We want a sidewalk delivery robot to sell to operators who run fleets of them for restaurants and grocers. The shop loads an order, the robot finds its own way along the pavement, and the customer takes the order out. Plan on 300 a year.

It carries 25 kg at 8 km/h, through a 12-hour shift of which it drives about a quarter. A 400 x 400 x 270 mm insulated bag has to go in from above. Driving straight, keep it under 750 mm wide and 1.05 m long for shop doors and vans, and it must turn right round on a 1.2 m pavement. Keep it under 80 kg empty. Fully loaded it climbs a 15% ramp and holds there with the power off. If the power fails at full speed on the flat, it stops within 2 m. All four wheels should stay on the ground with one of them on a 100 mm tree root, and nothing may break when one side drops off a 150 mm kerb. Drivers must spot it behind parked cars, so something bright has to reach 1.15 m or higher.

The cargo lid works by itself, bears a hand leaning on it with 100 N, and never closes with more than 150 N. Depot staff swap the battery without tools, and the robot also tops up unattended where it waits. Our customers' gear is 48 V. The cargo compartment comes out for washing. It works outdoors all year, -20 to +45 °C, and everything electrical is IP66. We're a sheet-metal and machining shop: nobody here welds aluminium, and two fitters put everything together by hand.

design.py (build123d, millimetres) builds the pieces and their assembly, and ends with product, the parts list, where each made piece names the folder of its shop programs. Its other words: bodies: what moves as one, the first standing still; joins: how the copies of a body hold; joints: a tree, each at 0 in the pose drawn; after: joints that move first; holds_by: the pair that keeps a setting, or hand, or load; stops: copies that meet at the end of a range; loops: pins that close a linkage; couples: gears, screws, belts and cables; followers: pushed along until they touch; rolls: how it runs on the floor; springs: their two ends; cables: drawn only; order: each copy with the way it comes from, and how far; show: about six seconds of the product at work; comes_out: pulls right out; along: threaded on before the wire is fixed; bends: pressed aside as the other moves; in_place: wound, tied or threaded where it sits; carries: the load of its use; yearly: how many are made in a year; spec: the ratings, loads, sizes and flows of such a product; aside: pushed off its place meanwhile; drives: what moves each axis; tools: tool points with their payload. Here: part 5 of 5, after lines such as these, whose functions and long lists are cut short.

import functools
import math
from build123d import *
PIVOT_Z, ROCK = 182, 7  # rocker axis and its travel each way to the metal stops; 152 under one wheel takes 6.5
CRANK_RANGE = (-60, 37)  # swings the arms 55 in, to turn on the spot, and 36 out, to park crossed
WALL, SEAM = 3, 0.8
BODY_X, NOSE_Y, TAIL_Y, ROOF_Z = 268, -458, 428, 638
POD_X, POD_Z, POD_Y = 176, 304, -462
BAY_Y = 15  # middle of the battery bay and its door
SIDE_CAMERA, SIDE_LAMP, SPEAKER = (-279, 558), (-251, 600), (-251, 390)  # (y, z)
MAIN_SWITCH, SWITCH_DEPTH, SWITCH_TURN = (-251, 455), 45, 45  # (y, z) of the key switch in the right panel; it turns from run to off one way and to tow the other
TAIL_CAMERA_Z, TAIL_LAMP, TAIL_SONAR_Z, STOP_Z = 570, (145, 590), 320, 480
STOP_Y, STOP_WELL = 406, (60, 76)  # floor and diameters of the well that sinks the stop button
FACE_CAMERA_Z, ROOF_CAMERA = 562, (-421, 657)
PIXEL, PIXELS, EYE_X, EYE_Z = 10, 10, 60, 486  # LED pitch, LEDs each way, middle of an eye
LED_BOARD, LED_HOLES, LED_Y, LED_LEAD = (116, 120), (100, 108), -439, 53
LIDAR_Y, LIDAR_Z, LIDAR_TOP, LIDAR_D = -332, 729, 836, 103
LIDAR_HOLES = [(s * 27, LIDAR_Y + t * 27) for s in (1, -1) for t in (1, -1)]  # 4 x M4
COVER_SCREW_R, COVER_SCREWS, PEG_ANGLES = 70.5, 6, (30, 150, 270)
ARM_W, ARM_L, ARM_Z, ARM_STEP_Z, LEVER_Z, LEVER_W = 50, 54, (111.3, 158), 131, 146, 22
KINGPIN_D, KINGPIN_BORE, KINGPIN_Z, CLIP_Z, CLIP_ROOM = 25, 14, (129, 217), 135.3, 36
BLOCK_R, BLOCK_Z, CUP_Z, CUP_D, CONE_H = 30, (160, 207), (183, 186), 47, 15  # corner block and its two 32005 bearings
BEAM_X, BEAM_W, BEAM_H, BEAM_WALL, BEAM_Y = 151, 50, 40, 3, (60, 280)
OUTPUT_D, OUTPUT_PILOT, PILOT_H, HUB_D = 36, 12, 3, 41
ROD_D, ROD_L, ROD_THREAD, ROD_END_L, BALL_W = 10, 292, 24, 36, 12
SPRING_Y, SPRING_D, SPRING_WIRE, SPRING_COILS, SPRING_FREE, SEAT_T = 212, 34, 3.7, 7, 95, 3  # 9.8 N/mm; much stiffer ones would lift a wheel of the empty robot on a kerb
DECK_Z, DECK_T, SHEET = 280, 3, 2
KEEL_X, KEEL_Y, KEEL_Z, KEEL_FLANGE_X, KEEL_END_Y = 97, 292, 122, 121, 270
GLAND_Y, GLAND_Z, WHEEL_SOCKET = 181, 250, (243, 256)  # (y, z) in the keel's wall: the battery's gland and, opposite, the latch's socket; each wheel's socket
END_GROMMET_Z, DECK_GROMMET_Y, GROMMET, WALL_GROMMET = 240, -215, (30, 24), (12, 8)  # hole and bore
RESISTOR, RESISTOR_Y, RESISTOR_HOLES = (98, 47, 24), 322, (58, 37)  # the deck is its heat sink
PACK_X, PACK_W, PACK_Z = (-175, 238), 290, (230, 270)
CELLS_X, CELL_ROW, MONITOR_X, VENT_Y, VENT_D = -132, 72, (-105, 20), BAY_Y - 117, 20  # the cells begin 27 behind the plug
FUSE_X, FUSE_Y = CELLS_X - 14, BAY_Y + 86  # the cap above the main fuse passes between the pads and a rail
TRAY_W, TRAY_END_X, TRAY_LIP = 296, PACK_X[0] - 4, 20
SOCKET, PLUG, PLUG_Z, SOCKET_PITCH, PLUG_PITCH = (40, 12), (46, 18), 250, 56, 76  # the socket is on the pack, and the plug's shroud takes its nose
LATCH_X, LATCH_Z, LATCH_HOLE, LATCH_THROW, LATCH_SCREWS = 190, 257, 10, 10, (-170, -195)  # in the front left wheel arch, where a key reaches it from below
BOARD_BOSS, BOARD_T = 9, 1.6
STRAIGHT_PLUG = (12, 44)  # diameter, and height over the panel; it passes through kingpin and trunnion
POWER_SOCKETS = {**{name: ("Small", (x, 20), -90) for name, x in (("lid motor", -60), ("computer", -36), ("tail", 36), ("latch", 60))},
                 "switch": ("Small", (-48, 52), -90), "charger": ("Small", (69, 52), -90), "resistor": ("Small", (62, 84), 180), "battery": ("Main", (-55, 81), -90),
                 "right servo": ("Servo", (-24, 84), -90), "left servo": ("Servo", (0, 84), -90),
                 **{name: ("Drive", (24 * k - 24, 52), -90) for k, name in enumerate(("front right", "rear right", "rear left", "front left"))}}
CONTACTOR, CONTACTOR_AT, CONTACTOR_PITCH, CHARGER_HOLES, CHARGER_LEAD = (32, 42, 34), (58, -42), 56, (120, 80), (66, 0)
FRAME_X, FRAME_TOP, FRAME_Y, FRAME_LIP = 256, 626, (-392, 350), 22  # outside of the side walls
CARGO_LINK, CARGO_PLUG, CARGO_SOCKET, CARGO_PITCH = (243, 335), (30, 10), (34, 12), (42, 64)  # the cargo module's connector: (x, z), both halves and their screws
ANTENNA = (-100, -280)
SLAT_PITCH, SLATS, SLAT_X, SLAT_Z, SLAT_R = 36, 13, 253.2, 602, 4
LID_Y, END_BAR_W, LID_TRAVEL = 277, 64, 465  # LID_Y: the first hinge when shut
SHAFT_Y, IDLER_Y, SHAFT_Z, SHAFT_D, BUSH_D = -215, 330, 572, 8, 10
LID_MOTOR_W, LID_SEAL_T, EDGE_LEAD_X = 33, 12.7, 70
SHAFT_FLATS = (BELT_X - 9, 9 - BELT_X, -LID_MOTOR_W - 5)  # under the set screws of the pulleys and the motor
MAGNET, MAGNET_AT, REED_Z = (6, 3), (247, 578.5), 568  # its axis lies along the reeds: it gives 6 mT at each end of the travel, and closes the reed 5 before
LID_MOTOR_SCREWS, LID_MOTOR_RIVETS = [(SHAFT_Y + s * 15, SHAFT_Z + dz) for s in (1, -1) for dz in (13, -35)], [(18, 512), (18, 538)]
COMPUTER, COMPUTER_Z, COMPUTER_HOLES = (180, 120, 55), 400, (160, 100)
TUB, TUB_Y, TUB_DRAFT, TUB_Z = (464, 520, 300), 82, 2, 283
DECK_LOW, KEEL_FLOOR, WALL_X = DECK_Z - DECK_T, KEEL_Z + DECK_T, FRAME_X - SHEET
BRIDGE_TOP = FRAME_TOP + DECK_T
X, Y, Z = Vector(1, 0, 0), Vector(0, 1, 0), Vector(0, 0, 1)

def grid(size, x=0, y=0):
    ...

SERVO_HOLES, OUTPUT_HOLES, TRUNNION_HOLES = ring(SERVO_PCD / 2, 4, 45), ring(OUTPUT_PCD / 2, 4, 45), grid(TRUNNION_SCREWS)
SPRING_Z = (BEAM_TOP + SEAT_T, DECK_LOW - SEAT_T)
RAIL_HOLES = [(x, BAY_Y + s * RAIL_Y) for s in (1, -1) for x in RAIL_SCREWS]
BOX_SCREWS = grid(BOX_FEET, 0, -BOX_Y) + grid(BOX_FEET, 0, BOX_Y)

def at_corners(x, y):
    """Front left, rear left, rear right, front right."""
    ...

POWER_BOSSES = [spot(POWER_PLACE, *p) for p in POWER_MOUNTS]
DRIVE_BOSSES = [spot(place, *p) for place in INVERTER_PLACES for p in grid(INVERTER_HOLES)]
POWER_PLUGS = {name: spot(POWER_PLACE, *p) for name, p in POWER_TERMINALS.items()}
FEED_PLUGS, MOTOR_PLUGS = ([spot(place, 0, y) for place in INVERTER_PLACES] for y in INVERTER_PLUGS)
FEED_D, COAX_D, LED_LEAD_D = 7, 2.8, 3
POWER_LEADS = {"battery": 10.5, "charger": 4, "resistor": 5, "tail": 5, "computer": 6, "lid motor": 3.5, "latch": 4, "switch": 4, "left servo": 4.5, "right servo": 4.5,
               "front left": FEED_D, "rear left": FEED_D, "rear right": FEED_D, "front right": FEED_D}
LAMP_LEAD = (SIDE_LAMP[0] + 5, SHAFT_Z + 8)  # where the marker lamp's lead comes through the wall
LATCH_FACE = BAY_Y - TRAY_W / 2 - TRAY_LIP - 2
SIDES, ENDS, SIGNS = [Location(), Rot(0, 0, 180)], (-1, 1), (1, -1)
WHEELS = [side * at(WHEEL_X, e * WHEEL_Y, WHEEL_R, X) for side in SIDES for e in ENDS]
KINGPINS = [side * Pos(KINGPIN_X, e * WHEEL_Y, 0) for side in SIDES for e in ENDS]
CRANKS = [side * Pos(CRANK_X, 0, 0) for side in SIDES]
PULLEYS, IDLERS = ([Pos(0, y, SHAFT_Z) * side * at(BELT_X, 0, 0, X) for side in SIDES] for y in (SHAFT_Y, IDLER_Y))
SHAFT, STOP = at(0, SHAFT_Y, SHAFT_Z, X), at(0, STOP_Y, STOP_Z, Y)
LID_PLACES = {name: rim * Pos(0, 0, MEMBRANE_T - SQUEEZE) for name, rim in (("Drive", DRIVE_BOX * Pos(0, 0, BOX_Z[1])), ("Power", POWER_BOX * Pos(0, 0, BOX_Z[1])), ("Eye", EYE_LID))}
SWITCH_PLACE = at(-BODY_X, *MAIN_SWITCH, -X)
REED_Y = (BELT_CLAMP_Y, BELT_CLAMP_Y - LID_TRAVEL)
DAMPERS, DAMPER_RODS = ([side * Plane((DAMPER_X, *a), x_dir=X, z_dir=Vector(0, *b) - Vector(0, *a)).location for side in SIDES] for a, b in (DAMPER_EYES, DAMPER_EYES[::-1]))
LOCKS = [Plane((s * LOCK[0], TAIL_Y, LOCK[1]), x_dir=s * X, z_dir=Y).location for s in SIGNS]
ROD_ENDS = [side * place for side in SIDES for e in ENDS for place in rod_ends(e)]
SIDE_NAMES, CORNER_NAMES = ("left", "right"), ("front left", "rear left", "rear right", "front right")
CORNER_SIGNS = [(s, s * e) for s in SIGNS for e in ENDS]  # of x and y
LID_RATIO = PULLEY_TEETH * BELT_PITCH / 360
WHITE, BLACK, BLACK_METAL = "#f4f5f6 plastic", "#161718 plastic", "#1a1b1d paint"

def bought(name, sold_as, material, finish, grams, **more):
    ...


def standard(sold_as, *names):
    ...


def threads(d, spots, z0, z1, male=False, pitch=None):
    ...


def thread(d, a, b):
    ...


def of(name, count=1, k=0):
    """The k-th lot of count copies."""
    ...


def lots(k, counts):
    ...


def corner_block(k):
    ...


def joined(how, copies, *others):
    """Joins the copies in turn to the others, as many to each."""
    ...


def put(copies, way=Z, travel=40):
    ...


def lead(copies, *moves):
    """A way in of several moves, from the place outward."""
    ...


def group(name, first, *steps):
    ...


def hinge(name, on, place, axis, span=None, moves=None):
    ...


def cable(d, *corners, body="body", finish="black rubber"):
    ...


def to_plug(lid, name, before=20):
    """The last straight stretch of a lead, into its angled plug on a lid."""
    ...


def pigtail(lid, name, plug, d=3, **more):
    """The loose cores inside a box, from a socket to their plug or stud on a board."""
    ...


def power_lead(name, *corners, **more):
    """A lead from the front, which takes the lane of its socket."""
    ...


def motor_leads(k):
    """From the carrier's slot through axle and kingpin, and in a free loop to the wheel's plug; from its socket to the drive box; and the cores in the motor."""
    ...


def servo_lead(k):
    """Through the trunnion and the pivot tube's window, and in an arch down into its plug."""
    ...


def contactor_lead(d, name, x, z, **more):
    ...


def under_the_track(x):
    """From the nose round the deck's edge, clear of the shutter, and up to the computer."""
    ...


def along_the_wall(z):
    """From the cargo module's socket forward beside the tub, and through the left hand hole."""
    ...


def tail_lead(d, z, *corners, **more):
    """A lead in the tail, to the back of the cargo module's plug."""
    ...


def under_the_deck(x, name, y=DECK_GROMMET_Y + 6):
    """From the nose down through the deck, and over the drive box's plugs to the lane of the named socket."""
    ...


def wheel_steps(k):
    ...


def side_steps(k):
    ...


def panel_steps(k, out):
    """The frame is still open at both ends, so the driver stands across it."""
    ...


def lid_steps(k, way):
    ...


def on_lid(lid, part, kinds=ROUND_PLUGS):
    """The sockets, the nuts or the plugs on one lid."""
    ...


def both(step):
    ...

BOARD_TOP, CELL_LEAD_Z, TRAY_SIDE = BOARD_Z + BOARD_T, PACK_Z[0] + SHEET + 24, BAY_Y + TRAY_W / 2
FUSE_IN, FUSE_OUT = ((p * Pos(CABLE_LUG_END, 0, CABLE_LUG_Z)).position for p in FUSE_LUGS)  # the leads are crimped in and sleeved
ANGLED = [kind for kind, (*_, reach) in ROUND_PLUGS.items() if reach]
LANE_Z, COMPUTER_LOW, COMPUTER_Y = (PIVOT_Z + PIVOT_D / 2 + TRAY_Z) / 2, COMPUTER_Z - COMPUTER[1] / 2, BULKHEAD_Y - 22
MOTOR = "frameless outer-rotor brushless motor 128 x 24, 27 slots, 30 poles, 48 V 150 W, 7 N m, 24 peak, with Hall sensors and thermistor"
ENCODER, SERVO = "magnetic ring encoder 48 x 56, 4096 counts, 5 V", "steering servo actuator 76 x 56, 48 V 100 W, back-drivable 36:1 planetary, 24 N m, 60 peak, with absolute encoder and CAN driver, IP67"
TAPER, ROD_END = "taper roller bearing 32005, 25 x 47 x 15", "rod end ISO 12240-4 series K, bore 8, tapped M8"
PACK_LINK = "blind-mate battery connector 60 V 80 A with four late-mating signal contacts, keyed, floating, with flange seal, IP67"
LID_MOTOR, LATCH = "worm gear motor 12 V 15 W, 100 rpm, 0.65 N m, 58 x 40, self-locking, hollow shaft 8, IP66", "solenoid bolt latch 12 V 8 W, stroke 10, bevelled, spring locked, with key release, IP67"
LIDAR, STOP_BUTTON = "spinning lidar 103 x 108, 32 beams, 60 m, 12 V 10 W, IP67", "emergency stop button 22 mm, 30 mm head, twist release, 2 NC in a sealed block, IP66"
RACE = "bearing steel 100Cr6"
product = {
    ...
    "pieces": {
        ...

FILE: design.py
        **bought("Upper tub spacer", "spacer sleeve 5.3 x 10 x 6", "aluminium", "aluminium", 1), **bought("Lower tub spacer", "spacer sleeve 5.3 x 10 x 14", "aluminium", "aluminium", 2),
        **bought("Pin grommet", "EPDM grommet, hole 12, bore 8, groove 2", "rubber", "black rubber", 0.7, flexible=True),
        **bought("Pack sealant", "polyurethane seam sealant", "rubber", "black rubber", 9), **bought("Latch cap", "EPDM sealing cap 14 x 4, bore 10", "rubber", "black rubber", 0.4),
        **bought("Motor stator", MOTOR, "electrical steel", "steel", 620), **bought("Motor winding", MOTOR, "copper", "copper", 400), **bought("Motor rotor", MOTOR, "steel and magnets", "nickel", 380),
        **bought("Encoder ring", ENCODER, "bonded ferrite", "dark grey plastic", 12), **bought("Encoder reader", ENCODER, "potted board", "green plastic", 3),
        **bought("Wheel seal", "rotary shaft seal 17 x 30 x 7, type A, nbr", "rubber", "black rubber", 7.4), **bought("Kingpin seal", "rotary shaft seal 30 x 47 x 5, type A, nbr", "rubber", "black rubber", 15),
        **bought("Kingpin bearing outer ring", TAPER, RACE, "ground steel", 36), **bought("Kingpin bearing inner ring", TAPER, RACE, "ground steel", 74),
        **bought("Pivot bush", "flanged plain bearing ISO 3547, bronze-backed PTFE, 30 x 34 x 16, flange 42, 250 MPa", "bronze", "bronze", 34), **bought("Thrust washer", "support washer DIN 988 30 x 42 x 2.5", "stainless steel", "stainless steel", 13),
        **bought("Pivot clip", "shaft circlip DIN 471 30 x 1.5, groove 28.6 x 1.6", "stainless spring steel", "steel", 3.3, flexible=True),
        **bought("Circlip", "shaft circlip DIN 471 25 x 1.2, groove 23.9 x 1.3", "stainless spring steel", "steel", 2, flexible=True),
        **bought("Kingpin nut", "bearing lock nut KM5, M25 x 1.5, self-locking", "zinc steel", "zinc steel", 28, threads=threads(KINGPIN_D, [(0, 0)], 0, 7, pitch=1.5)),
        **bought("Servo case", SERVO, "aluminium", "dark grey paint", 760, threads=threads(5, SERVO_HOLES, 0, 10)),
        **bought("Servo output", SERVO, "steel", "steel", 140, threads=threads(5, OUTPUT_HOLES, -PILOT_H, 10 - PILOT_H)),
        **bought("Stop sleeve", "urethane tube 11.5 x 15, 9 long, 90 Shore A", "rubber", "black rubber", 0.8), **bought("Rod spacer", "hardened spacer 8.2 x 17 x 3", "stainless steel", "stainless steel", 4),
        **bought("Rod end", ROD_END, "zinc steel", "zinc steel", 32.7, threads=[thread(8, (ROD_END_L, 0, 0), (ROD_END_L - 16, 0, 0))]), **bought("Rod end ball", ROD_END, "bearing steel", "chrome", 10.3),
        **bought("Buffer", "rubber bump stop 25 x 30, 70 Shore A, 140 N/mm, tapped M5", "rubber", "black rubber", 24, threads=threads(5, [(0, 0)], 0, -8)),
        **bought("Keel grommet", "EPDM cable grommet, hole 30, bore 24, groove 2", "rubber", "black rubber", 3.6, flexible=True), **bought("Deck grommet", "EPDM cable grommet, hole 30, bore 24, groove 3", "rubber", "black rubber", 3.9, flexible=True),
        **bought("Wall grommet", "EPDM cable grommet, hole 12, bore 8, groove 2", "rubber", "black rubber", 0.7, flexible=True),
        **bought("Gland nut", "hex lock nut M16x1.5, 19 across flats, 2.8 high", "brass", "nickel", 2.6, threads=threads(16, [(0, 0)], 0, 2.8, pitch=1.5)),
        **bought("Contactor", "sealed DC contactor 60 V 80 A with flying leads and built-in precharge, coil 12 V 3 W", "pa6", "black plastic", 120),
        **bought("Charging receiver", "wireless charging receiver 54.6 V 300 W, potted", "ferrite and copper in resin", "black plastic", 320, threads=threads(4, grid(CHARGER_HOLES), 0, -5.8)),
        **bought("Battery socket", f"{PACK_LINK}, touch-safe socket", "pa6", "black plastic", 30, threads=threads(3, [(s * SOCKET_PITCH / 2, 0) for s in SIGNS], 0, -5)),
        **bought("Battery plug", f"{PACK_LINK}, shrouded plug with screw terminals", "pa6", "black plastic", 35, threads=threads(3, [(s * PLUG_PITCH / 2, 0) for s in SIGNS], 0, -5)),
        **bought("Latch solenoid", LATCH, "zinc steel", "zinc steel", 150, threads=threads(4, [(LATCH_X, y) for y in LATCH_SCREWS], DECK_LOW, DECK_LOW - 7)), **bought("Latch bolt", LATCH, "stainless steel", "steel", 20),
        **bought("Cell block", "lithium-ion battery 13S5P of 21700 cells, 48 V 24.5 Ah, 1170 Wh, 49 A and 73 A for 10 s, with thermistors and heater", "lithium-ion cells", "#2f6fb5 plastic", 4750),
        **bought("Battery management", "battery management and protection module 13S 60 A, 100 A for 10 s, with thermistor inputs, CAN, and a precharged output that a wake loop switches", "aluminium", "aluminium", 140),
        **bought("Computer", "embedded GPU computer 12 V 40 W, fanless, IP67, with modems, IMU, camera, audio and lamp ports", "aluminium", "dark grey paint", 1250, threads=threads(4, grid(COMPUTER_HOLES), 0, 8)),
        **bought("Lid seal", "self-adhesive safety edge 25 x 12.7, soft EPDM foam round a contact strip with 8.2 kohm end resistor, trips at 15 N, IP67", "foam", "black rubber", 35), **bought("Reed switch", "self-adhesive reed switch 28 x 9 x 8, 24 V 0.5 A, closes at 2 mT, potted, IP67", "abs", "black plastic", 4),
        **bought("Slat seal", "self-adhesive silicone sponge strip 2.4 x 2.4, 506 long", "foam", "grey rubber", 0.8),
        **bought("Belt", "timing belt T5, 6 wide, endless, 1170 long, 234 teeth", "rubber", "black rubber", 17, flexible=True),
        **bought("Pulley", "timing pulley T5, 16 teeth, 6 mm belt, bore 8", "aluminium", "aluminium", 16, threads=[thread(4, (0, 9, -9), (0, 4, -9))]), **bought("Idler", "toothed idler pulley T5, 16 teeth, bushed bore 6", "aluminium", "aluminium", 13),
        **bought("Idler screw", "shoulder bolt, shoulder 6 x 10, thread M5", "steel", "blackened steel", 6, threads=threads(5, [(0, 0)], -10, -19.5, True)),
        **bought("Shaft bush", "polymer flange bearing 8 x 10 x 5.5", "acetal", "grey plastic", 0.4),
        **bought("Lid motor", LID_MOTOR, "zinc and steel", "zinc steel", 390, threads=[thread(4, (0, y, z), (-8, y, z)) for y, z in LID_MOTOR_SCREWS]),
        **bought("Lid motor hub", LID_MOTOR, "steel", "steel", 38, threads=[thread(4, (0, 9, SHAFT_FLATS[2]), (0, 4, SHAFT_FLATS[2]))]),
        **bought("Lidar base", LIDAR, "aluminium", "aluminium", 380, threads=threads(4, [(x, y - LIDAR_Y) for x, y in LIDAR_HOLES], 0, 8)), **bought("Lidar window", LIDAR, "polycarbonate", "#08090a plastic", 400), **bought("Lidar cap", LIDAR, "aluminium", "#c3c7cc paint", 70),
        **bought("Lidar post", "hexagon standoff M4 x 100, male-female, 8 across flats", "aluminium", "aluminium", 15, threads=threads(4, [(0, 0)], 0, 10) + threads(4, [(0, 0)], LIDAR_Z - BRIDGE_TOP, LIDAR_Z - BRIDGE_TOP + 6, True)),
        **bought("Antenna", "self-adhesive GNSS and LTE puck antenna 56 x 14, IP67", "abs", "black plastic", 60), **bought("Mast", "glass-fibre rod 8 x 508", "glass fibre", WHITE, 48),
        **bought("Camera", "automotive camera 2 MP, 12 V 1.5 W over coax, IP69", "aluminium", "#0c0d0f plastic", 30), **bought("Ultrasonic sensor", "ultrasonic parking sensor 20 mm, 12 V 0.2 W, LIN, IP67", "pbt", WHITE, 14),
        **bought("Marker lamp", "LED marker lamp 90 x 11, white, 12 V 1 W, IP67", "pc", "#ffffff plastic", 12), **bought("Tail lamp", "LED marker lamp 90 x 11, red, 12 V 1 W, IP67", "pc", "#c01818 plastic", 12),
        **bought("Speaker", "waterproof loudspeaker 70 x 20, 8 ohm, 5 W, IP67", "steel", "grey plastic", 70),
        **bought("Stop button body", STOP_BUTTON, "pa6", "yellow plastic", 14, threads=threads(22, [(0, 0)], -13, -0.5, True, 1.5)), **bought("Stop button head", STOP_BUTTON, "pa6", "red plastic", 10),
        **bought("Stop button nut", STOP_BUTTON, "pa6", "grey plastic", 4, threads=threads(22, [(0, 0)], 0, 6, pitch=1.5)), **bought("Stop button contacts", STOP_BUTTON, "pa6", "grey plastic", 28),
        **standard("BEARING 6203", "Wheel bearing inner ring", "Wheel bearing outer ring"), **standard("ORING 131x1.5", "Cover O-ring"), **standard("MAGNET 6x3", "Lid magnet"),
        **standard("ISO10642 M4x12", "Cover screw"), **standard("ISO10642 M5x16", "Servo screw"), **standard("ISO10642 M5x25", "Crank screw"), **standard("ISO10642 M8x25", "Trunnion screw"),
        **standard("ISO7380 M3x6", "Socket screw", "Plug screw", "Connector screw"), **standard("ISO7380 M4x8", "Receiver screw", "Latch screw", "Rail screw", "End screw", "Bridge screw", "Computer screw", "Lid motor screw"),
        **standard("ISO7380 M4x10", "Lidar screw"), **standard("ISO7380 M5x8", "Tail screw"), **standard("ISO7380 M5x10", "Deck screw", "Belly screw", "Wall screw", "Pin screw", "Guide pin screw"),
        **standard("ISO7380 M3x12", "Brake screw"), **standard("ISO7380 M4x12", "Resistor screw"), **standard("ISO7380 M5x16", "Upper tub screw", "Buffer screw"), **standard("ISO7380 M5x25", "Lower tub screw"),
        **standard("ISO7380 M5x12", "Pivot screw", "Mast screw", "Post screw"), **standard("ISO7380 M6x16", "Clamp screw", "Beam screw"), **standard("ISO7380 M8x25", "Rod bolt"), **standard("ISO4026 M4x6", "Set screw"), **standard("ISO4026 M4x5", "Mast set screw"),
        **standard("TAPPING 2.9x9.5", "Guide screw", "LED screw", "End bar screw", "Board screw"), **standard("TAPPING 3.5x9.5", "Panel screw", "Contactor screw"),
        **standard("TAPPING 3.5x13", "Hood screw", "Door screw", "Box screw", "Lid screw"), **standard("TAPPING 3.5x16", "Nose screw"), **standard("TAPPING 3.5x19", "Housing screw"),
        **standard("CLINCH M4", "Bridge nut", "End nut"), **standard("CLINCH M5", "Keel nut", "Deck nut", "Tail nut", "Tub nut"),
        **standard("RIVET 4x4", "Bulkhead rivet", "Bracket rivet"), **standard("RIVET 4x5", "Tray rivet"),
        **standard("ISO4035 M8", "Jam nut"), **standard("ISO7040 M5", "Idler nut"), **standard("ISO7089 M5", "Idler washer"),
        **standard("STUD M4x12", "Holder stud"), **standard("ISO10511 M4", "Stud nut"),
        **standard("ISO4032 M4", "Resistor nut"), **standard("ISO7040 M6", "Damper nut"), **standard("ISO7089 M6", "Damper washer")},
    "bodies": {
        "body": ["Keel-1"],
        **{f"{name} rocker": [corner_block(2 * k), corner_block(2 * k + 1)] + lots(k, {
            "Gearcase": 1, "Beam": 2, "Beam screw": 8, "Servo case": 1, "Servo screw": 4, "Stop sleeve": 1, "Trunnion": 1, "Trunnion screw": 4, "Thrust washer": 1, "Pivot clip": 1,
            "Spring seat": 2, "Kingpin bearing outer ring": 4, "Kingpin seal": 4, "Damper bolt": 1, "Damper spacer": 1, "Damper washer": 1, "Damper nut": 1}) for k, name in enumerate(SIDE_NAMES)},
        **{f"{name} {half.lower()}": of(half, 1, k) for k, name in enumerate(SIDE_NAMES) for half in ("Damper", "Damper rod")},
        **{f"{name} crank": lots(k, {"Crank": 1, "Crank hub": 1, "Servo output": 1, "Crank screw": 4}) + lots(k, {"Rod end ball": 4, "Rod spacer": 4, "Rod bolt": 4})[::2] for k, name in enumerate(SIDE_NAMES)},
        **{f"{name} rod": lots(k, {"Tie rod": 1, "Rod end": 2, "Jam nut": 2}) for k, name in enumerate(CORNER_NAMES)},
        **{f"{name} arm": lots(k, {
            "Arm": 1, "Axle": 1, "Brake": 1, "Brake screw": 3, "Lead bush": 1, "Lead seal": 1, "Stator carrier": 1, "Motor stator": 1, "Motor winding": 1, "Encoder reader": 1, "Wheel bearing inner ring": 2, "Axle clamp": 1, "Skid pad": 1, "Skid": 1, "Clamp screw": 4, "Kingpin": 1, "Circlip": 1,
            "Kingpin bearing inner ring": 2, "Seal sleeve": 1, "Kingpin nut": 1}) + lots(2 * k + 1, {"Rod end ball": 1, "Rod spacer": 1, "Rod bolt": 1}) for k, name in enumerate(CORNER_NAMES)},

        **{f"{name} wheel": lots(k, {
            "Tyre": 1, "Hub cap": 1, "Rim": 1, "Outer cover": 1, "Inner cover": 1, "Cover screw": 2 * COVER_SCREWS, "Cover O-ring": 2, "Motor rotor": 1, "Brake disc": 1, "Encoder ring": 1, "Wheel bearing outer ring": 2, "Wheel seal": 1}) for k, name in enumerate(CORNER_NAMES)},
        "lid shaft": lots(0, {"Lid shaft": 1, "Lid motor hub": 1, "Pulley": 2, "Set screw": 3}),
        **{f"{name} idler": of("Idler", 1, k) for k, name in enumerate(SIDE_NAMES)},
        "lid": lots(0, {"End bar": 1, "Belt clamp": 2, "End bar screw": 4, "Lid magnet": 1}),
        **{f"slat {k + 1}": lots(k, {"Slat": 1, "Slat seal": 1}) for k in range(SLATS)},
        "battery": lots(0, {"Pack base": 1, "Pack cover": 1, "Pack sealant": 2, "Latch cap": 1, "Cell block": 1, "Battery management": 1, "Battery socket": 1, "Socket screw": 2, "Pack vent": 1, "Vent nut": 1,
                            "Holder stud": 2, "Fuse holder": 1, "Terminal stud": 2, "Stud nut": 2, "Main fuse": 1, "Ring terminal": 2, "Terminal nut": 2, "Holder cap": 1, "Holder nut": 1,
                            "Battery door": 1, "Door washer": 3, "Door screw": 3, "Guide pin washer": 2}) + lots(2, {"Guide pin": 2, "Guide pin screw": 2}),
        "cargo module": lots(0, {
            "Cargo tub": 1, "Drain plug": 2, "Tub pin": 2, "Pin screw": 2, "Upper tub spacer": 2, "Lower tub spacer": 2, "Upper tub screw": 2, "Lower tub screw": 2, "Tub nut": 4, "Rear bulkhead": 1, "Lid seal": 1, "Cargo plug": 1, "Connector screw": 2,
            "Tail": 1, "Tail nut": 4, "Tail screw": 4, "Tail lamp": 2, "Cargo lock": 2, "Lock nut": 2, "Stop button body": 1, "Stop button nut": 1, "Stop button contacts": 1}) + ["Camera-5", *of("Ultrasonic sensor", 2, 1)],
        **{f"{name} lock": lots(k, {"Lock barrel": 1, "Lock cam": 1}) for k, name in enumerate(SIDE_NAMES)},
        "battery latch": ["Latch bolt-1"], "main switch": ["Switch barrel-1"], "stop button": ["Stop button head-1"]},
    "joins": [
        *joined("press", of("Tyre", 4), *of("Rim", 4)), *joined("glue", of("Motor rotor", 4), *of("Rim", 4)), *joined("glue", of("Motor stator", 4), *of("Stator carrier", 4)), *joined("press", of("Stator carrier", 4), *of("Axle", 4)),
        *joined("glue", of("Hub cap", 4), *of("Outer cover", 4)), *joined("glue", of("Encoder ring", 4), *of("Outer cover", 4)), *joined("glue", of("Encoder reader", 4), *of("Stator carrier", 4)),
        *joined("press", of("Wheel seal", 4), *of("Inner cover", 4)), *joined("press", of("Wheel bearing inner ring", 8), *of("Axle", 4)),
        *joined("press", of("Wheel bearing outer ring", 8), *[f"{cover} cover-{k + 1}" for k in range(4) for cover in ("Outer", "Inner")]),
        *joined("glue", of("Skid pad", 4), *of("Axle clamp", 4)), *joined("glue", of("Skid", 4), *of("Skid pad", 4)),
        *joined("press", of("Kingpin", 4), *of("Arm", 4)), *joined("press", of("Lead bush", 4), *of("Kingpin", 4)), *joined("press", of("Lead seal", 4), *of("Axle", 4)),
        *joined("glue", of("Beam", 4), *of("Gearcase", 2)), *joined("glue", of("Beam", 4), *map(corner_block, range(4))), *joined("glue", [*of("Box gasket", 2), "Eye gasket-1"], *[f"{name} lid-1" for name in LID_PLACES]),
        *joined("press", of("Kingpin bearing outer ring", 8), *map(corner_block, range(4))), *joined("press", of("Kingpin seal", 8), *map(corner_block, range(4))),
        *joined("glue", of("Stop sleeve", 2), *of("Gearcase", 2)), *joined("press", of("Pivot bush", 4), *of("Pivot sleeve", 2)), *joined("glue", of("Pivot sleeve", 2), "Pivot tube-1"),
        *joined("glue", of("Spring seat", 4), *of("Beam", 4)), *joined("glue", of("Spring seat", 4, 1) + of("Pack pad", 2), "Deck-1"), *joined("press", of("Drain plug", 2), "Cargo tub-1"), *joined("press", of("Deck nut", 8), "Deck-1"),
        *joined("press", of("Keel nut", 12), "Keel-1"), *joined("press", of("Tail nut", 4) + of("Tub nut", 4), "Rear bulkhead-1"), *joined("press", of("End nut", 8), *of("Keel end", 2)),
        *[join for name, count in (("Bridge nut", 4), ("Shaft bush", 2)) for join in joined("press", of(name, count), "Left wall-1", "Right wall-1")],
        *joined("glue", ["Pack cover-1", "Cell block-1"], "Pack base-1"), *joined("glue", ["Battery management-1"], "Cell block-1"), *joined("glue", ["Latch cap-1", *of("Pack sealant", 2)], "Pack cover-1"),
        *joined("press", of("Holder stud", 2), "Pack base-1"), *joined("glue", ["Holder nut-1"], "Pack cover-1"),  # sealant round the studs, under the holder's ears; epoxy keeps the nut while the cap is out
        *joined("glue", of("Reed switch", 2), "Left wall-1"), *joined("glue", ["Lid seal-1"], "Rear bulkhead-1"), *joined("glue", of("Slat seal", SLATS), *of("Slat", SLATS)), *joined("glue", ["Antenna-1"], "Lidar bridge-1"), *joined("glue", ["Lid magnet-1"], "Belt clamp-1"),
        *joined("glue", ["Face mask-1", *of("Ultrasonic sensor", 2)], "Nose-1"), *joined("glue", ["Face window-1", "Camera-3"], "Face mask-1"), *joined("glue", ["Camera-4", "Pedestal-1"], "Hood-1"),
        *[join for name in ("Camera", "Marker lamp", "Speaker") for join in joined("glue", of(name, 2), "Left panel-1", "Right panel-1")],
        *joined("glue", ["Camera-5", *of("Tail lamp", 2), *of("Ultrasonic sensor", 2, 1)], "Tail-1"), *joined("glue", ["Flag ferrule-1"], "Mast-1"), *joined("glue", ["Flag-1"], "Flag ferrule-1")],
    "joints": [
        *[hinge(f"{name} rocker", "body", (0, 0, PIVOT_Z), X, (-ROCK, ROCK)) for name in SIDE_NAMES],
        *[hinge(f"{name} damper", f"{name} rocker", DAMPERS[k].position, X) for k, name in enumerate(SIDE_NAMES)],
        *[{"name": f"{name} damper rod", "type": "slide", "on": f"{name} damper", "moves": f"{name} damper rod", "at": list(DAMPERS[k].position), "axis": list(DAMPERS[k].z_axis.direction)} for k, name in enumerate(SIDE_NAMES)],
        *[hinge(f"{name} steering", f"{name} rocker", CRANKS[k].position + Z * LEVER_Z, Z, CRANK_RANGE, f"{name} crank") for k, name in enumerate(SIDE_NAMES)],
        *[hinge(f"{name} rod", f"{SIDE_NAMES[k // 2]} crank", ROD_ENDS[2 * k].position, Z) for k, name in enumerate(CORNER_NAMES)],
        *[hinge(f"{name} arm", f"{SIDE_NAMES[k // 2]} rocker", KINGPINS[k].position + Z * CUP_Z[0], Z) for k, name in enumerate(CORNER_NAMES)],
        *[hinge(f"{name} wheel", f"{name} arm", WHEELS[k].position, X) for k, name in enumerate(CORNER_NAMES)],
        hinge("lid shaft", "body", SHAFT.position, X, (0, LID_TRAVEL / LID_RATIO)),
        *[hinge(f"{name} idler", "body", IDLERS[k].position, X) for k, name in enumerate(SIDE_NAMES)],
        {"name": "lid", "type": "slide", "on": "body", "moves": "lid", "at": [0, LID_Y, SLAT_Z], "axis": [0, -1, 0], "range": [0, LID_TRAVEL]},
        *[hinge(f"slat {k + 1}", f"slat {k}" if k else "lid", (0, LID_Y - k * SLAT_PITCH, SLAT_Z), X, (-1, 42)) for k in range(SLATS)],
        {"name": "battery latch", "type": "slide", "on": "body", "moves": "battery latch", "at": [LATCH_X, LATCH_FACE, LATCH_Z], "axis": [0, -1, 0], "range": [0, LATCH_THROW]},
        {"name": "battery", "type": "slide", "on": "body", "moves": "battery", "at": [0, BAY_Y, PLUG_Z], "axis": [1, 0, 0], "range": [0, 450], "comes_out": True, "after": {"battery latch": LATCH_THROW}, "holds_by": ["Latch bolt-1", "Pack base-1"]},
        {"name": "cargo module", "type": "slide", "on": "body", "moves": "cargo module", "at": [0, TUB_Y, DECK_Z], "axis": [0, 1, 0], "range": [0, 600], "comes_out": True,
         "after": {f"{name} lock": 90 for name in SIDE_NAMES}, "holds_by": ["Lock cam-1", "Left wall-1"]},
        *[{**hinge(f"{name} lock", "cargo module", LOCKS[k].position, SIGNS[k] * Y, (0, 90)), "holds_by": [f"Lock barrel-{k + 1}", f"Cargo lock-{k + 1}"]} for k, name in enumerate(SIDE_NAMES)],
        {**hinge("main switch", "body", SWITCH_PLACE.position, X, (-SWITCH_TURN, SWITCH_TURN)), "holds_by": ["Switch barrel-1", "Main switch-1"]},
        {"name": "stop button", "type": "slide", "on": "cargo module", "moves": "stop button", "at": list(STOP.position), "axis": [0, -1, 0], "range": [0, 5], "holds_by": ["Stop button head-1", "Stop button body-1"]}],  # a twist releases it
    "loops": [*[{"between": [f"{name} rod", f"{name} arm"], "at": list(ROD_ENDS[2 * k + 1].position), "axis": [0, 0, 1]} for k, name in enumerate(CORNER_NAMES)],
              *[{"between": [f"{name} damper rod", "body"], "at": list(DAMPER_RODS[k].position), "axis": [1, 0, 0]} for k, name in enumerate(SIDE_NAMES)]],
    "stops": [{"joint": f"{SIDE_NAMES[k // 2]} rocker", "at": CORNER_SIGNS[k][1] * ROCK, "between": [corner_block(k), f"Buffer cup-{k + 1}"]} for k in range(4)],
    "bends": [[f"Buffer-{k + 1}", corner_block(k)] for k in range(4)],
    "couples": [{"follows": "lid", "drive": "lid shaft", "ratio": LID_RATIO, "between": ["Belt clamp-1", "Pulley-1"], "belt": "Belt-1"},
                *[{"follows": f"{name} idler", "drive": "lid shaft", "between": [f"Idler-{k + 1}", f"Pulley-{k + 1}"], "belt": f"Belt-{k + 1}"} for k, name in enumerate(SIDE_NAMES)]],
    "followers": [{"joint": f"slat {k + 1}", "between": [f"Slat-{k + 1}", "Runner-1"], "toward": 1} for k in range(SLATS)],
    "springs": [{"copy": f"Spring-{k + 1}", "from": [f"{SIDE_NAMES[k // 2]} rocker", [x, y, SPRING_Z[0]]], "to": ["body", [x, y, SPRING_Z[1]]]} for k, (x, y) in enumerate(at_corners(BEAM_X, SPRING_Y))],
    "rolls": {"along": [0, -1, 0], "wheels": [[f"{name} wheel", f"Tyre-{k + 1}"] for k, name in enumerate(CORNER_NAMES)]},
    "drives": [
        *[{"joint": f"{name} wheel", "by": [f"Motor stator-{k + 1}", f"Motor rotor-{k + 1}"], "rated": 7, "peak": 24, "speed": 1080, "brake": True} for k, name in enumerate(CORNER_NAMES)],
        *[{"joint": f"{name} steering", "by": [f"Servo case-{k + 1}", f"Servo output-{k + 1}"], "rated": 24, "peak": 60, "speed": 180} for k, name in enumerate(SIDE_NAMES)],
        {"joint": "lid shaft", "by": ["Lid motor-1", "Lid motor hub-1"], "rated": 0.65, "peak": 1.3, "speed": 560},  # the safety edge, or a rise in the motor's current, reverses it; the bridge's limit holds the force to about 100 N
        {"joint": "battery latch", "by": ["Latch solenoid-1", "Latch bolt-1"], "rated": 5, "peak": 20, "speed": 200}],
    "tools": [{"on": "Cargo tub-1", "at": [0, TUB_Y, TUB_Z + TUB[2] / 2], "payload_kg": 25}],  # tub, rear bulkhead and tail are the cargo module, which two keyed locks let slide out at the rear
    "carries": [{"on": ["Cargo tub-1"], "newtons": 245}],
    # Rails. 48 V, 67 A peak, on 6 mm2: cell block, 60 A bolt-down main fuse, management module with CAN, socket and plug, studs of the power board; the charging receiver feeds it through a 10 A fuse.
    # The module precharges and switches on its output only while the wake loop is closed, through two short pins of the plug and the key switch: a loose pack is dead, the blades part without current, and at "off" nothing drains it.
    # At "tow" the switch also stops the computer's converter, and the controller lifts the brakes with the wheels unpowered; the module keeps 5 % of the charge for this. Both converters stop under 35 V.
    # 48 V drive bus, 64 A peak, through the 80 A contactor: four inverter boards (13 A each at 24 N m; 15 A blade fuse, 1.5 mm2) and two steering servos with their own drivers (6 A each at 60 N m; 7.5 A), each cable with its CAN pair.
    # Above 56.5 V a comparator switches the braking resistor (12 A) across the drive bus, so the wheels brake on a full, cold or parted pack too.
    # Each inverter drives one wheel motor and its brake, and reads Hall sensors, thermistor and encoder, through one hybrid lead of 3 x 1 and 10 x 0.14 mm2.
    # 12 V, 10 A, from one converter of the power board, through an 8 A fuse: the computer, and what it feeds and reads, 6 A in all: lidar, antenna, five cameras, front ultrasonic sensors, reed switches, speakers, marker lamps, and at 5 V, 0.5 A the two LED boards.
    # 12 V, 10 A, from the other: battery latch (1.5 A fuse), tail lamps and rear ultrasonic sensors (1 A fuse; LIN transceiver), the lid's safety edge (input of the power board), and the run line.
    # Run line, 12 V, through a 4 A fuse, the stop button's contacts and the watchdog's transistor: contactor coil, lid bridge, and the four brakes (2 A fuse each), which pull in one after another.
    # So the stop button, the watchdog, a dead pack or a missing cargo module cuts wheels, steering and lid, and the springs apply the brakes.
    # Cable ties, and the plugs of the computer and the sensors, are not drawn
    "cables": [
        *[part for k in range(4) for part in motor_leads(k)], *map(servo_lead, range(2)),
        *[power_lead(name, *to_plug("Drive", name)[::-1]) for name in CORNER_NAMES],
        *[pigtail("Drive", name, plug) for name, plug in zip(CORNER_NAMES, FEED_PLUGS)],
        *[pigtail("Power", name, POWER_PLUGS[name]) for name in POWER_SOCKETS if name != "battery"],
        *[pigtail("Power", "battery", POWER_PLUGS[name], d) for name, d in (("battery", 4), ("battery minus", 4), ("battery data", 2))],
        cable(POWER_LEADS["battery"], (TRAY_END_X - 14, BAY_Y, PLUG_Z), (TRAY_END_X - 52, BAY_Y, PLUG_Z), (TRAY_END_X - 52, GLAND_Y, GLAND_Z), *to_plug("Power", "battery", 32), finish="orange rubber"),
        *[cable(d, (PACK_X[0] + 16, BAY_Y + y, PLUG_Z), (PACK_X[0] + 23, BAY_Y + y, PLUG_Z), (CELLS_X - 6, BAY_Y + y, PLUG_Z + 10), (MONITOR_X[0], BAY_Y + y, PLUG_Z + 10), body="battery", finish=f"{colour} rubber")
          for d, y, colour in ((4, 12, "red"), (2, 0, "blue"), (4, -12, "black"))],
        cable(4, (CELLS_X, BAY_Y + 135, FUSE_IN.Z), (FUSE_X, BAY_Y + 135, FUSE_IN.Z), FUSE_IN, body="battery", finish="red rubber"),
        cable(4, FUSE_OUT, FUSE_OUT - Y * 6, (FUSE_X, BAY_Y + 20, PLUG_Z + 10), (MONITOR_X[0], BAY_Y + 20, PLUG_Z + 10), body="battery", finish="red rubber"),
        cable(4, (CELLS_X + 5 * CELL_ROW + 1, BAY_Y - 130, CELL_LEAD_Z), (MONITOR_X[1] + 100, BAY_Y - 20, CELL_LEAD_Z), (MONITOR_X[1], BAY_Y - 20, CELL_LEAD_Z), body="battery"),
        contactor_lead(4, "contactor", 9, 27, finish="red rubber"), contactor_lead(4, "bus", 0, 27, finish="red rubber"), contactor_lead(3, "coil", -9, 21),
        cable(POWER_LEADS["charger"], (*CHARGER_LEAD, KEEL_FLOOR + 1), (*CHARGER_LEAD, 138), (CHARGER_LEAD[0], 43, 138), (CHARGER_LEAD[0], 43, LANE_Z), *to_plug("Power", "charger", 60)),
        cable(POWER_LEADS["resistor"], (RESISTOR[0] / 2, RESISTOR_Y, 264), (75, RESISTOR_Y, 264), (75, 288, END_GROMMET_Z), (8, 292, END_GROMMET_Z), (8, 256, END_GROMMET_Z), *to_plug("Power", "resistor", 12), finish="white rubber"),
        cable(POWER_LEADS["latch"], (LATCH_X + 14, -166, 262), (LATCH_X + 36, -166, 262), (LATCH_X + 36, -166, 234), (LATCH_X - 14, -170, 234), (160, -GLAND_Y, GLAND_Z), (KEEL_X + STRAIGHT_PLUG[1], -GLAND_Y, GLAND_Z)),
        power_lead("latch", (KEEL_X - 8, -GLAND_Y, GLAND_Z), (60, -GLAND_Y, GLAND_Z), (60, -142, LANE_Z)),
        power_lead("switch", (SWITCH_DEPTH - BODY_X, *MAIN_SWITCH), (-170, *MAIN_SWITCH), (-110, MAIN_SWITCH[0], 325), *under_the_deck(-9, "switch", DECK_GROMMET_Y + 1.5)),
        power_lead("computer", (-6, DECK_GROMMET_Y + 6, COMPUTER_LOW), *under_the_deck(-6, "computer")[1:]),
        power_lead("lid motor", (-LID_MOTOR_W / 2, SHAFT_Y - 15.75, SHAFT_Z - 88), (-LID_MOTOR_W / 2, -255, SHAFT_Z - 88), (15, -255, 325), *under_the_deck(0, "lid motor")),
        power_lead("tail", *along_the_wall(CARGO_LINK[1] - 4), (60, -250, 320), *under_the_deck(6, "tail")),
        cable(COAX_D, *along_the_wall(CARGO_LINK[1] + 12), (130, -250, 360), (130, COMPUTER_Y, 360), (COMPUTER[0] / 2, COMPUTER_Y, 360)),
        cable(4.5, (-8, LIDAR_Y - 20, LIDAR_Z), (-8, LIDAR_Y - 20, 680), (-30, -375, 650), (-30, -403, 650), (-30, -403, 520), *under_the_track(-8), finish="blue rubber"),
        cable(2.8, (ANTENNA[0], ANTENNA[1] - 28, 636), (ANTENNA[0], -350, 636), (-45, -375, 646), (-45, -403, 646), (-45, -403, 520), *under_the_track(-4)),
        cable(2.8, (0, ROOF_CAMERA[0] + 38, ROOF_CAMERA[1]), (0, -372, ROOF_CAMERA[1]), (26, -372, 648), (26, -403, 648), (26, -403, 520), *under_the_track(-1)),
        cable(COAX_D, (0, NOSE_Y + 33, FACE_CAMERA_Z), (0, -402, FACE_CAMERA_Z), *under_the_track(2)),
        cable(LED_LEAD_D, (EYE_X, LED_Y + BOARD_T, EYE_Z - LED_LEAD), (EYE_X, -402, EYE_Z - LED_LEAD), *under_the_track(5)),
        cable(LED_LEAD_D, (EYE_X - LED_LEAD, LED_Y + BOARD_T, EYE_Z), (EYE_X - LED_LEAD, -425, EYE_Z), (-EYE_X, -425, EYE_Z - LED_LEAD), (-EYE_X, LED_Y + BOARD_T, EYE_Z - LED_LEAD)),
        cable(2.8, (POD_X, POD_Y + 22, POD_Z + 4), (POD_X, -415, POD_Z + 4), (60, -405, 360), (8, -400, 360), *under_the_track(8)[1:]),
        cable(2.8, (POD_X, POD_Y + 22, POD_Z - 4), (POD_X, -420, POD_Z - 4), (-POD_X, -420, POD_Z - 4), (-POD_X, POD_Y + 22, POD_Z - 4)),
        *[cable(2.8, (s * (BODY_X - 38), *SIDE_CAMERA), (s * 200, *SIDE_CAMERA), (s * 130, COMPUTER_Y, 440), (s * COMPUTER[0] / 2, COMPUTER_Y, 440)) for s in SIGNS],
        *[cable(2.2, (s * (BODY_X - 6), LAMP_LEAD[0], SIDE_LAMP[1] - 6.5), (s * (BODY_X - 6), *LAMP_LEAD), (s * 215, *LAMP_LEAD), (s * 170, COMPUTER_Y, 420), (s * COMPUTER[0] / 2, COMPUTER_Y, 420)) for s in SIGNS],
        *[cable(2.8, (s * (BODY_X - WALL - 20), *SPEAKER), (s * 200, *SPEAKER), (s * 130, COMPUTER_Y, SPEAKER[1]), (s * COMPUTER[0] / 2, COMPUTER_Y, SPEAKER[1])) for s in SIGNS],
        cable(2.2, (WALL_X - 3, REED_Y[0] - 14, REED_Z), (WALL_X - 3, REED_Y[1] + 14, REED_Z)),
        cable(2.2, (WALL_X - 4, REED_Y[1] - 14, REED_Z), (WALL_X - 4, -193, REED_Z), (200, -193, REED_Z), (70, COMPUTER_Y, 500), (70, COMPUTER_Y, COMPUTER_Z + COMPUTER[1] / 2)),
        tail_lead(COAX_D, 12, (0, TAIL_Y - 38, TAIL_CAMERA_Z), (0, 375, TAIL_CAMERA_Z), (CARGO_LINK[0], 385, TAIL_CAMERA_Z)),
        tail_lead(3.5, 4, (0, STOP_Y - 40, STOP_Z - 19), (0, STOP_Y - 40, 350), (200, 385, 350), finish="yellow rubber"),
        tail_lead(2.2, -4, (EDGE_LEAD_X, FRAME_Y[1], SLAT_Z), (EDGE_LEAD_X, 364, SLAT_Z), (EDGE_LEAD_X, 364, 342), (200, 380, 342)),
        tail_lead(2.8, -12, (POD_X + 4, TAIL_Y - 22, TAIL_SONAR_Z), (POD_X + 4, 392, TAIL_SONAR_Z)),
        cable(2.8, (-POD_X, TAIL_Y - 22, TAIL_SONAR_Z - 4), (-POD_X, 385, TAIL_SONAR_Z - 4), (POD_X, 385, TAIL_SONAR_Z - 4), (POD_X, TAIL_Y - 22, TAIL_SONAR_Z - 4), body="cargo module"),
        cable(2.8, (POD_X, TAIL_Y - 22, TAIL_SONAR_Z + 4), (POD_X, 390, TAIL_SONAR_Z + 4), (TAIL_LAMP[0], 390, 360), (TAIL_LAMP[0], 390, TAIL_LAMP[1]), (TAIL_LAMP[0], TAIL_Y - 8, TAIL_LAMP[1]), body="cargo module"),
        cable(2.2, (TAIL_LAMP[0] - 30, TAIL_Y - 8, TAIL_LAMP[1]), (TAIL_LAMP[0] - 30, 400, TAIL_LAMP[1]), (30 - TAIL_LAMP[0], 400, TAIL_LAMP[1]), (30 - TAIL_LAMP[0], TAIL_Y - 8, TAIL_LAMP[1]), body="cargo module")],
    "order": [
        *[step for k in range(4) for step in wheel_steps(k)], *side_steps(0), *side_steps(1),
        group("pivot", "Pivot tube-1", *both(lambda k, out: [put(f"@{SIDE_NAMES[k]} bushes", out, 90)])),
        group("deck", "Deck-1", put(of("Deck nut", 8), -Z), put("Deck grommet-1"), put(of("Pack rail", 2) + of("Pack pad", 2), -Z), put(of("Rail screw", len(RAIL_HOLES))), put("Battery tray-1", -Z), put(of("Tray rivet", 6)), put("Battery plug-1", -X), put(of("Plug screw", 2), X, 440),
              put(["Latch solenoid-1", "Latch bolt-1"], -Y, 240), put(of("Latch screw", 2)), put(of("Spring seat", 4, 1) + of("Buffer cup", 4) + of("Damper post", 2) + ["Braking resistor-1"], -Z, 60), put(of("Buffer", 4), -Z),
              put(of("Buffer screw", 4) + of("Post screw", 4) + of("Resistor screw", 2)), put(of("Resistor nut", 2), -Z), put(of("Corner housing A", 2) + of("Corner housing B", 2), -Z, 60), put(of("Housing screw", 8))),
        group("bulkhead", "Front bulkhead-1", put("Motor bracket-1", -Y), put(of("Bracket rivet", 2), Y), put(["Lid motor-1", "Lid motor hub-1"], -X), put(of("Lid motor screw", 4), X), put("Computer-1", -Y, 70), put(of("Computer screw", 4) + of("Pin grommet", 2), Y)),
        group("lidar", ["Lidar base-1", "Lidar window-1", "Lidar cap-1"], put(of("Lidar post", 4), -Z)),
        group("hood", "Hood-1", put("Camera-4", Y, 25), put("Pedestal-1")),
        group("roof", "Lidar bridge-1", put(["Antenna-1", "Mast socket-1"]), put("Mast screw-1", -Z), put("@hood", Z, 90), put(of("Hood screw", 4), -Z), put("@lidar", Z, 140), put(of("Lidar screw", 4), -Z)),
        group("nose", "Nose-1", put("Face mask-1", Y, 160), put("Face window-1", -Y), put("Camera-3", Y, 160), put(of("LED board", 2), Y, 160), put(of("LED screw", 8), Y, 160), *lid_steps(2, Y), put(of("Ultrasonic sensor", 2), Y, 160)),
        group("curtain", "End bar-1", *[put(slat, X, 2 * FRAME_X) for slat in of("Slat", SLATS)], put(of("Slat seal", SLATS), Z, 10)),
        group("clamp", "Belt clamp-1", put("Lid magnet-1", -Z)),
        group("tail", "Tail-1", put(["Camera-5", *of("Tail lamp", 2), *of("Ultrasonic sensor", 2, 1)], -Y, 100), put(["Stop button body-1", "Stop button head-1"], Y), put("Stop button nut-1", -Y, 100), put("Stop button contacts-1", -Y, 100),
              *[put([f"Cargo lock-{n}", f"Lock barrel-{n}"], Y, 100) for n in (1, 2)], put(of("Lock nut", 2), -Y, 100)),
        group("cargo module", "Rear bulkhead-1", put(of("Tail nut", 4) + ["Lid seal-1"], -Y), put(of("Tub nut", 4) + ["Cargo plug-1"], Y), put(of("Connector screw", 2), -Y), put("@tail", Y, 90), put(of("Tail screw", 4), Y, 100),
              put(of("Lock cam", 2) + of("Upper tub spacer", 2) + of("Lower tub spacer", 2), -Y), put("Cargo tub-1", -Y), put(of("Drain plug", 2), Z, 310), put(of("Upper tub screw", 2) + of("Lower tub screw", 2), -Y), put(of("Tub pin", 2), -Y), put(of("Pin screw", 2), Y)),
        group("pack cover", "Pack cover-1", put("Latch cap-1", Y), put("Battery socket-1", X, 30), put(of("Socket screw", 2) + of("Guide pin", 2, 2), -X), put(of("Guide pin washer", 2), X, 20), put(of("Guide pin screw", 2, 2), X, 20),
              put("Pack vent-1", -X), put("Vent nut-1", X, 30), put("Holder cap-1"), put("Holder nut-1", -Z),
              put("Battery door-1", X), put(of("Door washer", 3), -X, 20), put(of("Door screw", 3), -X, 20)),
        group("battery", "Pack base-1", put(of("Holder stud", 2), -Z), put(["Fuse holder-1", *of("Terminal stud", 2)]), put(of("Stud nut", 2)), put("Cell block-1"), put("Battery management-1"),
              put("Main fuse-1"), put(of("Ring terminal", 2)), put(of("Terminal nut", 2)), put("@pack cover", Z, 50), {"put": of("Pack sealant", 2), "in_place": "poured"}),  # the sealant is gunned in
        *[group(f"{name} lid", f"{name} lid-1", put(on_lid(name, "socket")), put(on_lid(name, "nut"), -Z)) for name in ("Drive", "Power")],
        group("drive box", "Drive box-1", put(of("Inverter board", 4), Z, 60), put(of("Board screw", len(DRIVE_BOSSES)), Z, 60), *lid_steps(0, Z)),
        group("power box", "Power box-1", put(["Power board-1", "Contactor-1"], Z, 60), put(of("Board screw", len(POWER_BOSSES), 2) + of("Contactor screw", 2), Z, 60), *lid_steps(1, Z)),
        {"put": ["Keel-1"]}, put(of("Keel nut", 8), -Z, 15), put(of("Keel nut", 4, 2), Z, 160), put("Charging receiver-1", -Z), put(of("Receiver screw", 4), Z, 160),
        put("@pivot", Z, 140), *both(lambda k, out: [put(of("Pivot screw", 6, k), out)]),
        put("@drive box", Z, 160), put("@power box", Z, 160), put(of("Box screw", len(BOX_SCREWS)), -Z),
        lead([*of("Wheel socket", 2), "Latch socket-1"], X * -25, Z * 50), lead(of("Wheel socket", 2, 1), X * 25, Z * 50), put([*of("Gland nut", 2), "Gland nut-5"], X), put([*of("Gland nut", 2, 1), "Battery gland-1"], -X), put("Battery gland nut-1", X, 12),
        put(on_lid("Drive", "plug") + on_lid("Power", "plug", ANGLED), Z, 90),
        put("@keel end 1", Y), put("@keel end 2", -Y), *both(lambda k, out: [put(of("End screw", 2, k) + of("End screw", 2, k + 2), out)]),
        *both(lambda k, out: [put(f"@{SIDE_NAMES[k]} rocker", out, 130), lead(f"Thrust washer-{k + 1}", out * -12, Z * 130), lead(f"Pivot clip-{k + 1}", out * -12, Z * 130), put(of("Wheel plug", 2, k), out, 15)]),
        put(of("Servo plug", 2), Z, 90), put(of("Spring", 4), Z, 80), put("@deck", Z, 120), put(of("Deck screw", 8)), lead("Latch plug-1", X * 15, Z * -25, X * 170), *both(lambda k, out: [put(f"Damper screw-{k + 1}", out)]),
        *both(lambda k, out: [put(f"@{SIDE_NAMES[k]} wall", out, 60), lead(of("Wall screw", 4, k), Z * 15, out * -50, Z * 360), *[put("@bulkhead", -X, 540)][k:], put(of("Bulkhead rivet", 3, k), out)]),
        *both(lambda k, out: [lead(f"Pulley-{k + 1}", out * -40, Z * 90)]), {"put": of("Belt", 2), "in_place": "wound"},  # the endless belts are looped over pulleys and slackened idlers
        put("Lid shaft-1", X, 2 * FRAME_X + 10), put(of("Set screw", 3), Z, 60), put("@clamp", -X), put("Belt clamp-2", X),
        put("@roof", Z, 60), put(of("Bridge screw", 4)), *both(panel_steps), put("@nose", -Y, 160), *both(lambda k, out: [lead(of("Nose screw", 2, k), Y * 280, out * -60, Z * 360)]),
        put("@curtain", Y, 580), put(of("End bar screw", 4)), put("@cargo module", Y, 600),
        put("Belly cover-1", -Z, 280), put(of("Belly screw", 4), -Z, 130), {**put("@battery", X, 450), "aside": {"Latch bolt-1": [0, -LATCH_THROW, 0]}}, put("Mast-1"), put("Mast set screw-1", Y), put("Flag ferrule-1", Z, 60), put("Flag-1", Z, 60)],
    "show": [
        {"light": True, "seconds": 0.2}, {"move": {"roll": 500}, "seconds": 1},
        {"move": {"left steering": CRANK_RANGE[0], "right steering": CRANK_RANGE[0]}, "seconds": 0.6},
        {"move": {"left steering": CRANK_RANGE[1], "right steering": CRANK_RANGE[1]}, "seconds": 0.8},
        {"move": {"lid shaft": LID_TRAVEL / LID_RATIO}, "seconds": 3.8}],
    # IP66 holds for the boxes, pack, motors and bought electrics; the body drains, and the shutter only keeps rain out of the tub
    "spec": {"size": [659, 915, 1298], "grams": 70000, "volts": 48, "watts": 95, "ip": 66, "run_hours": 12}}
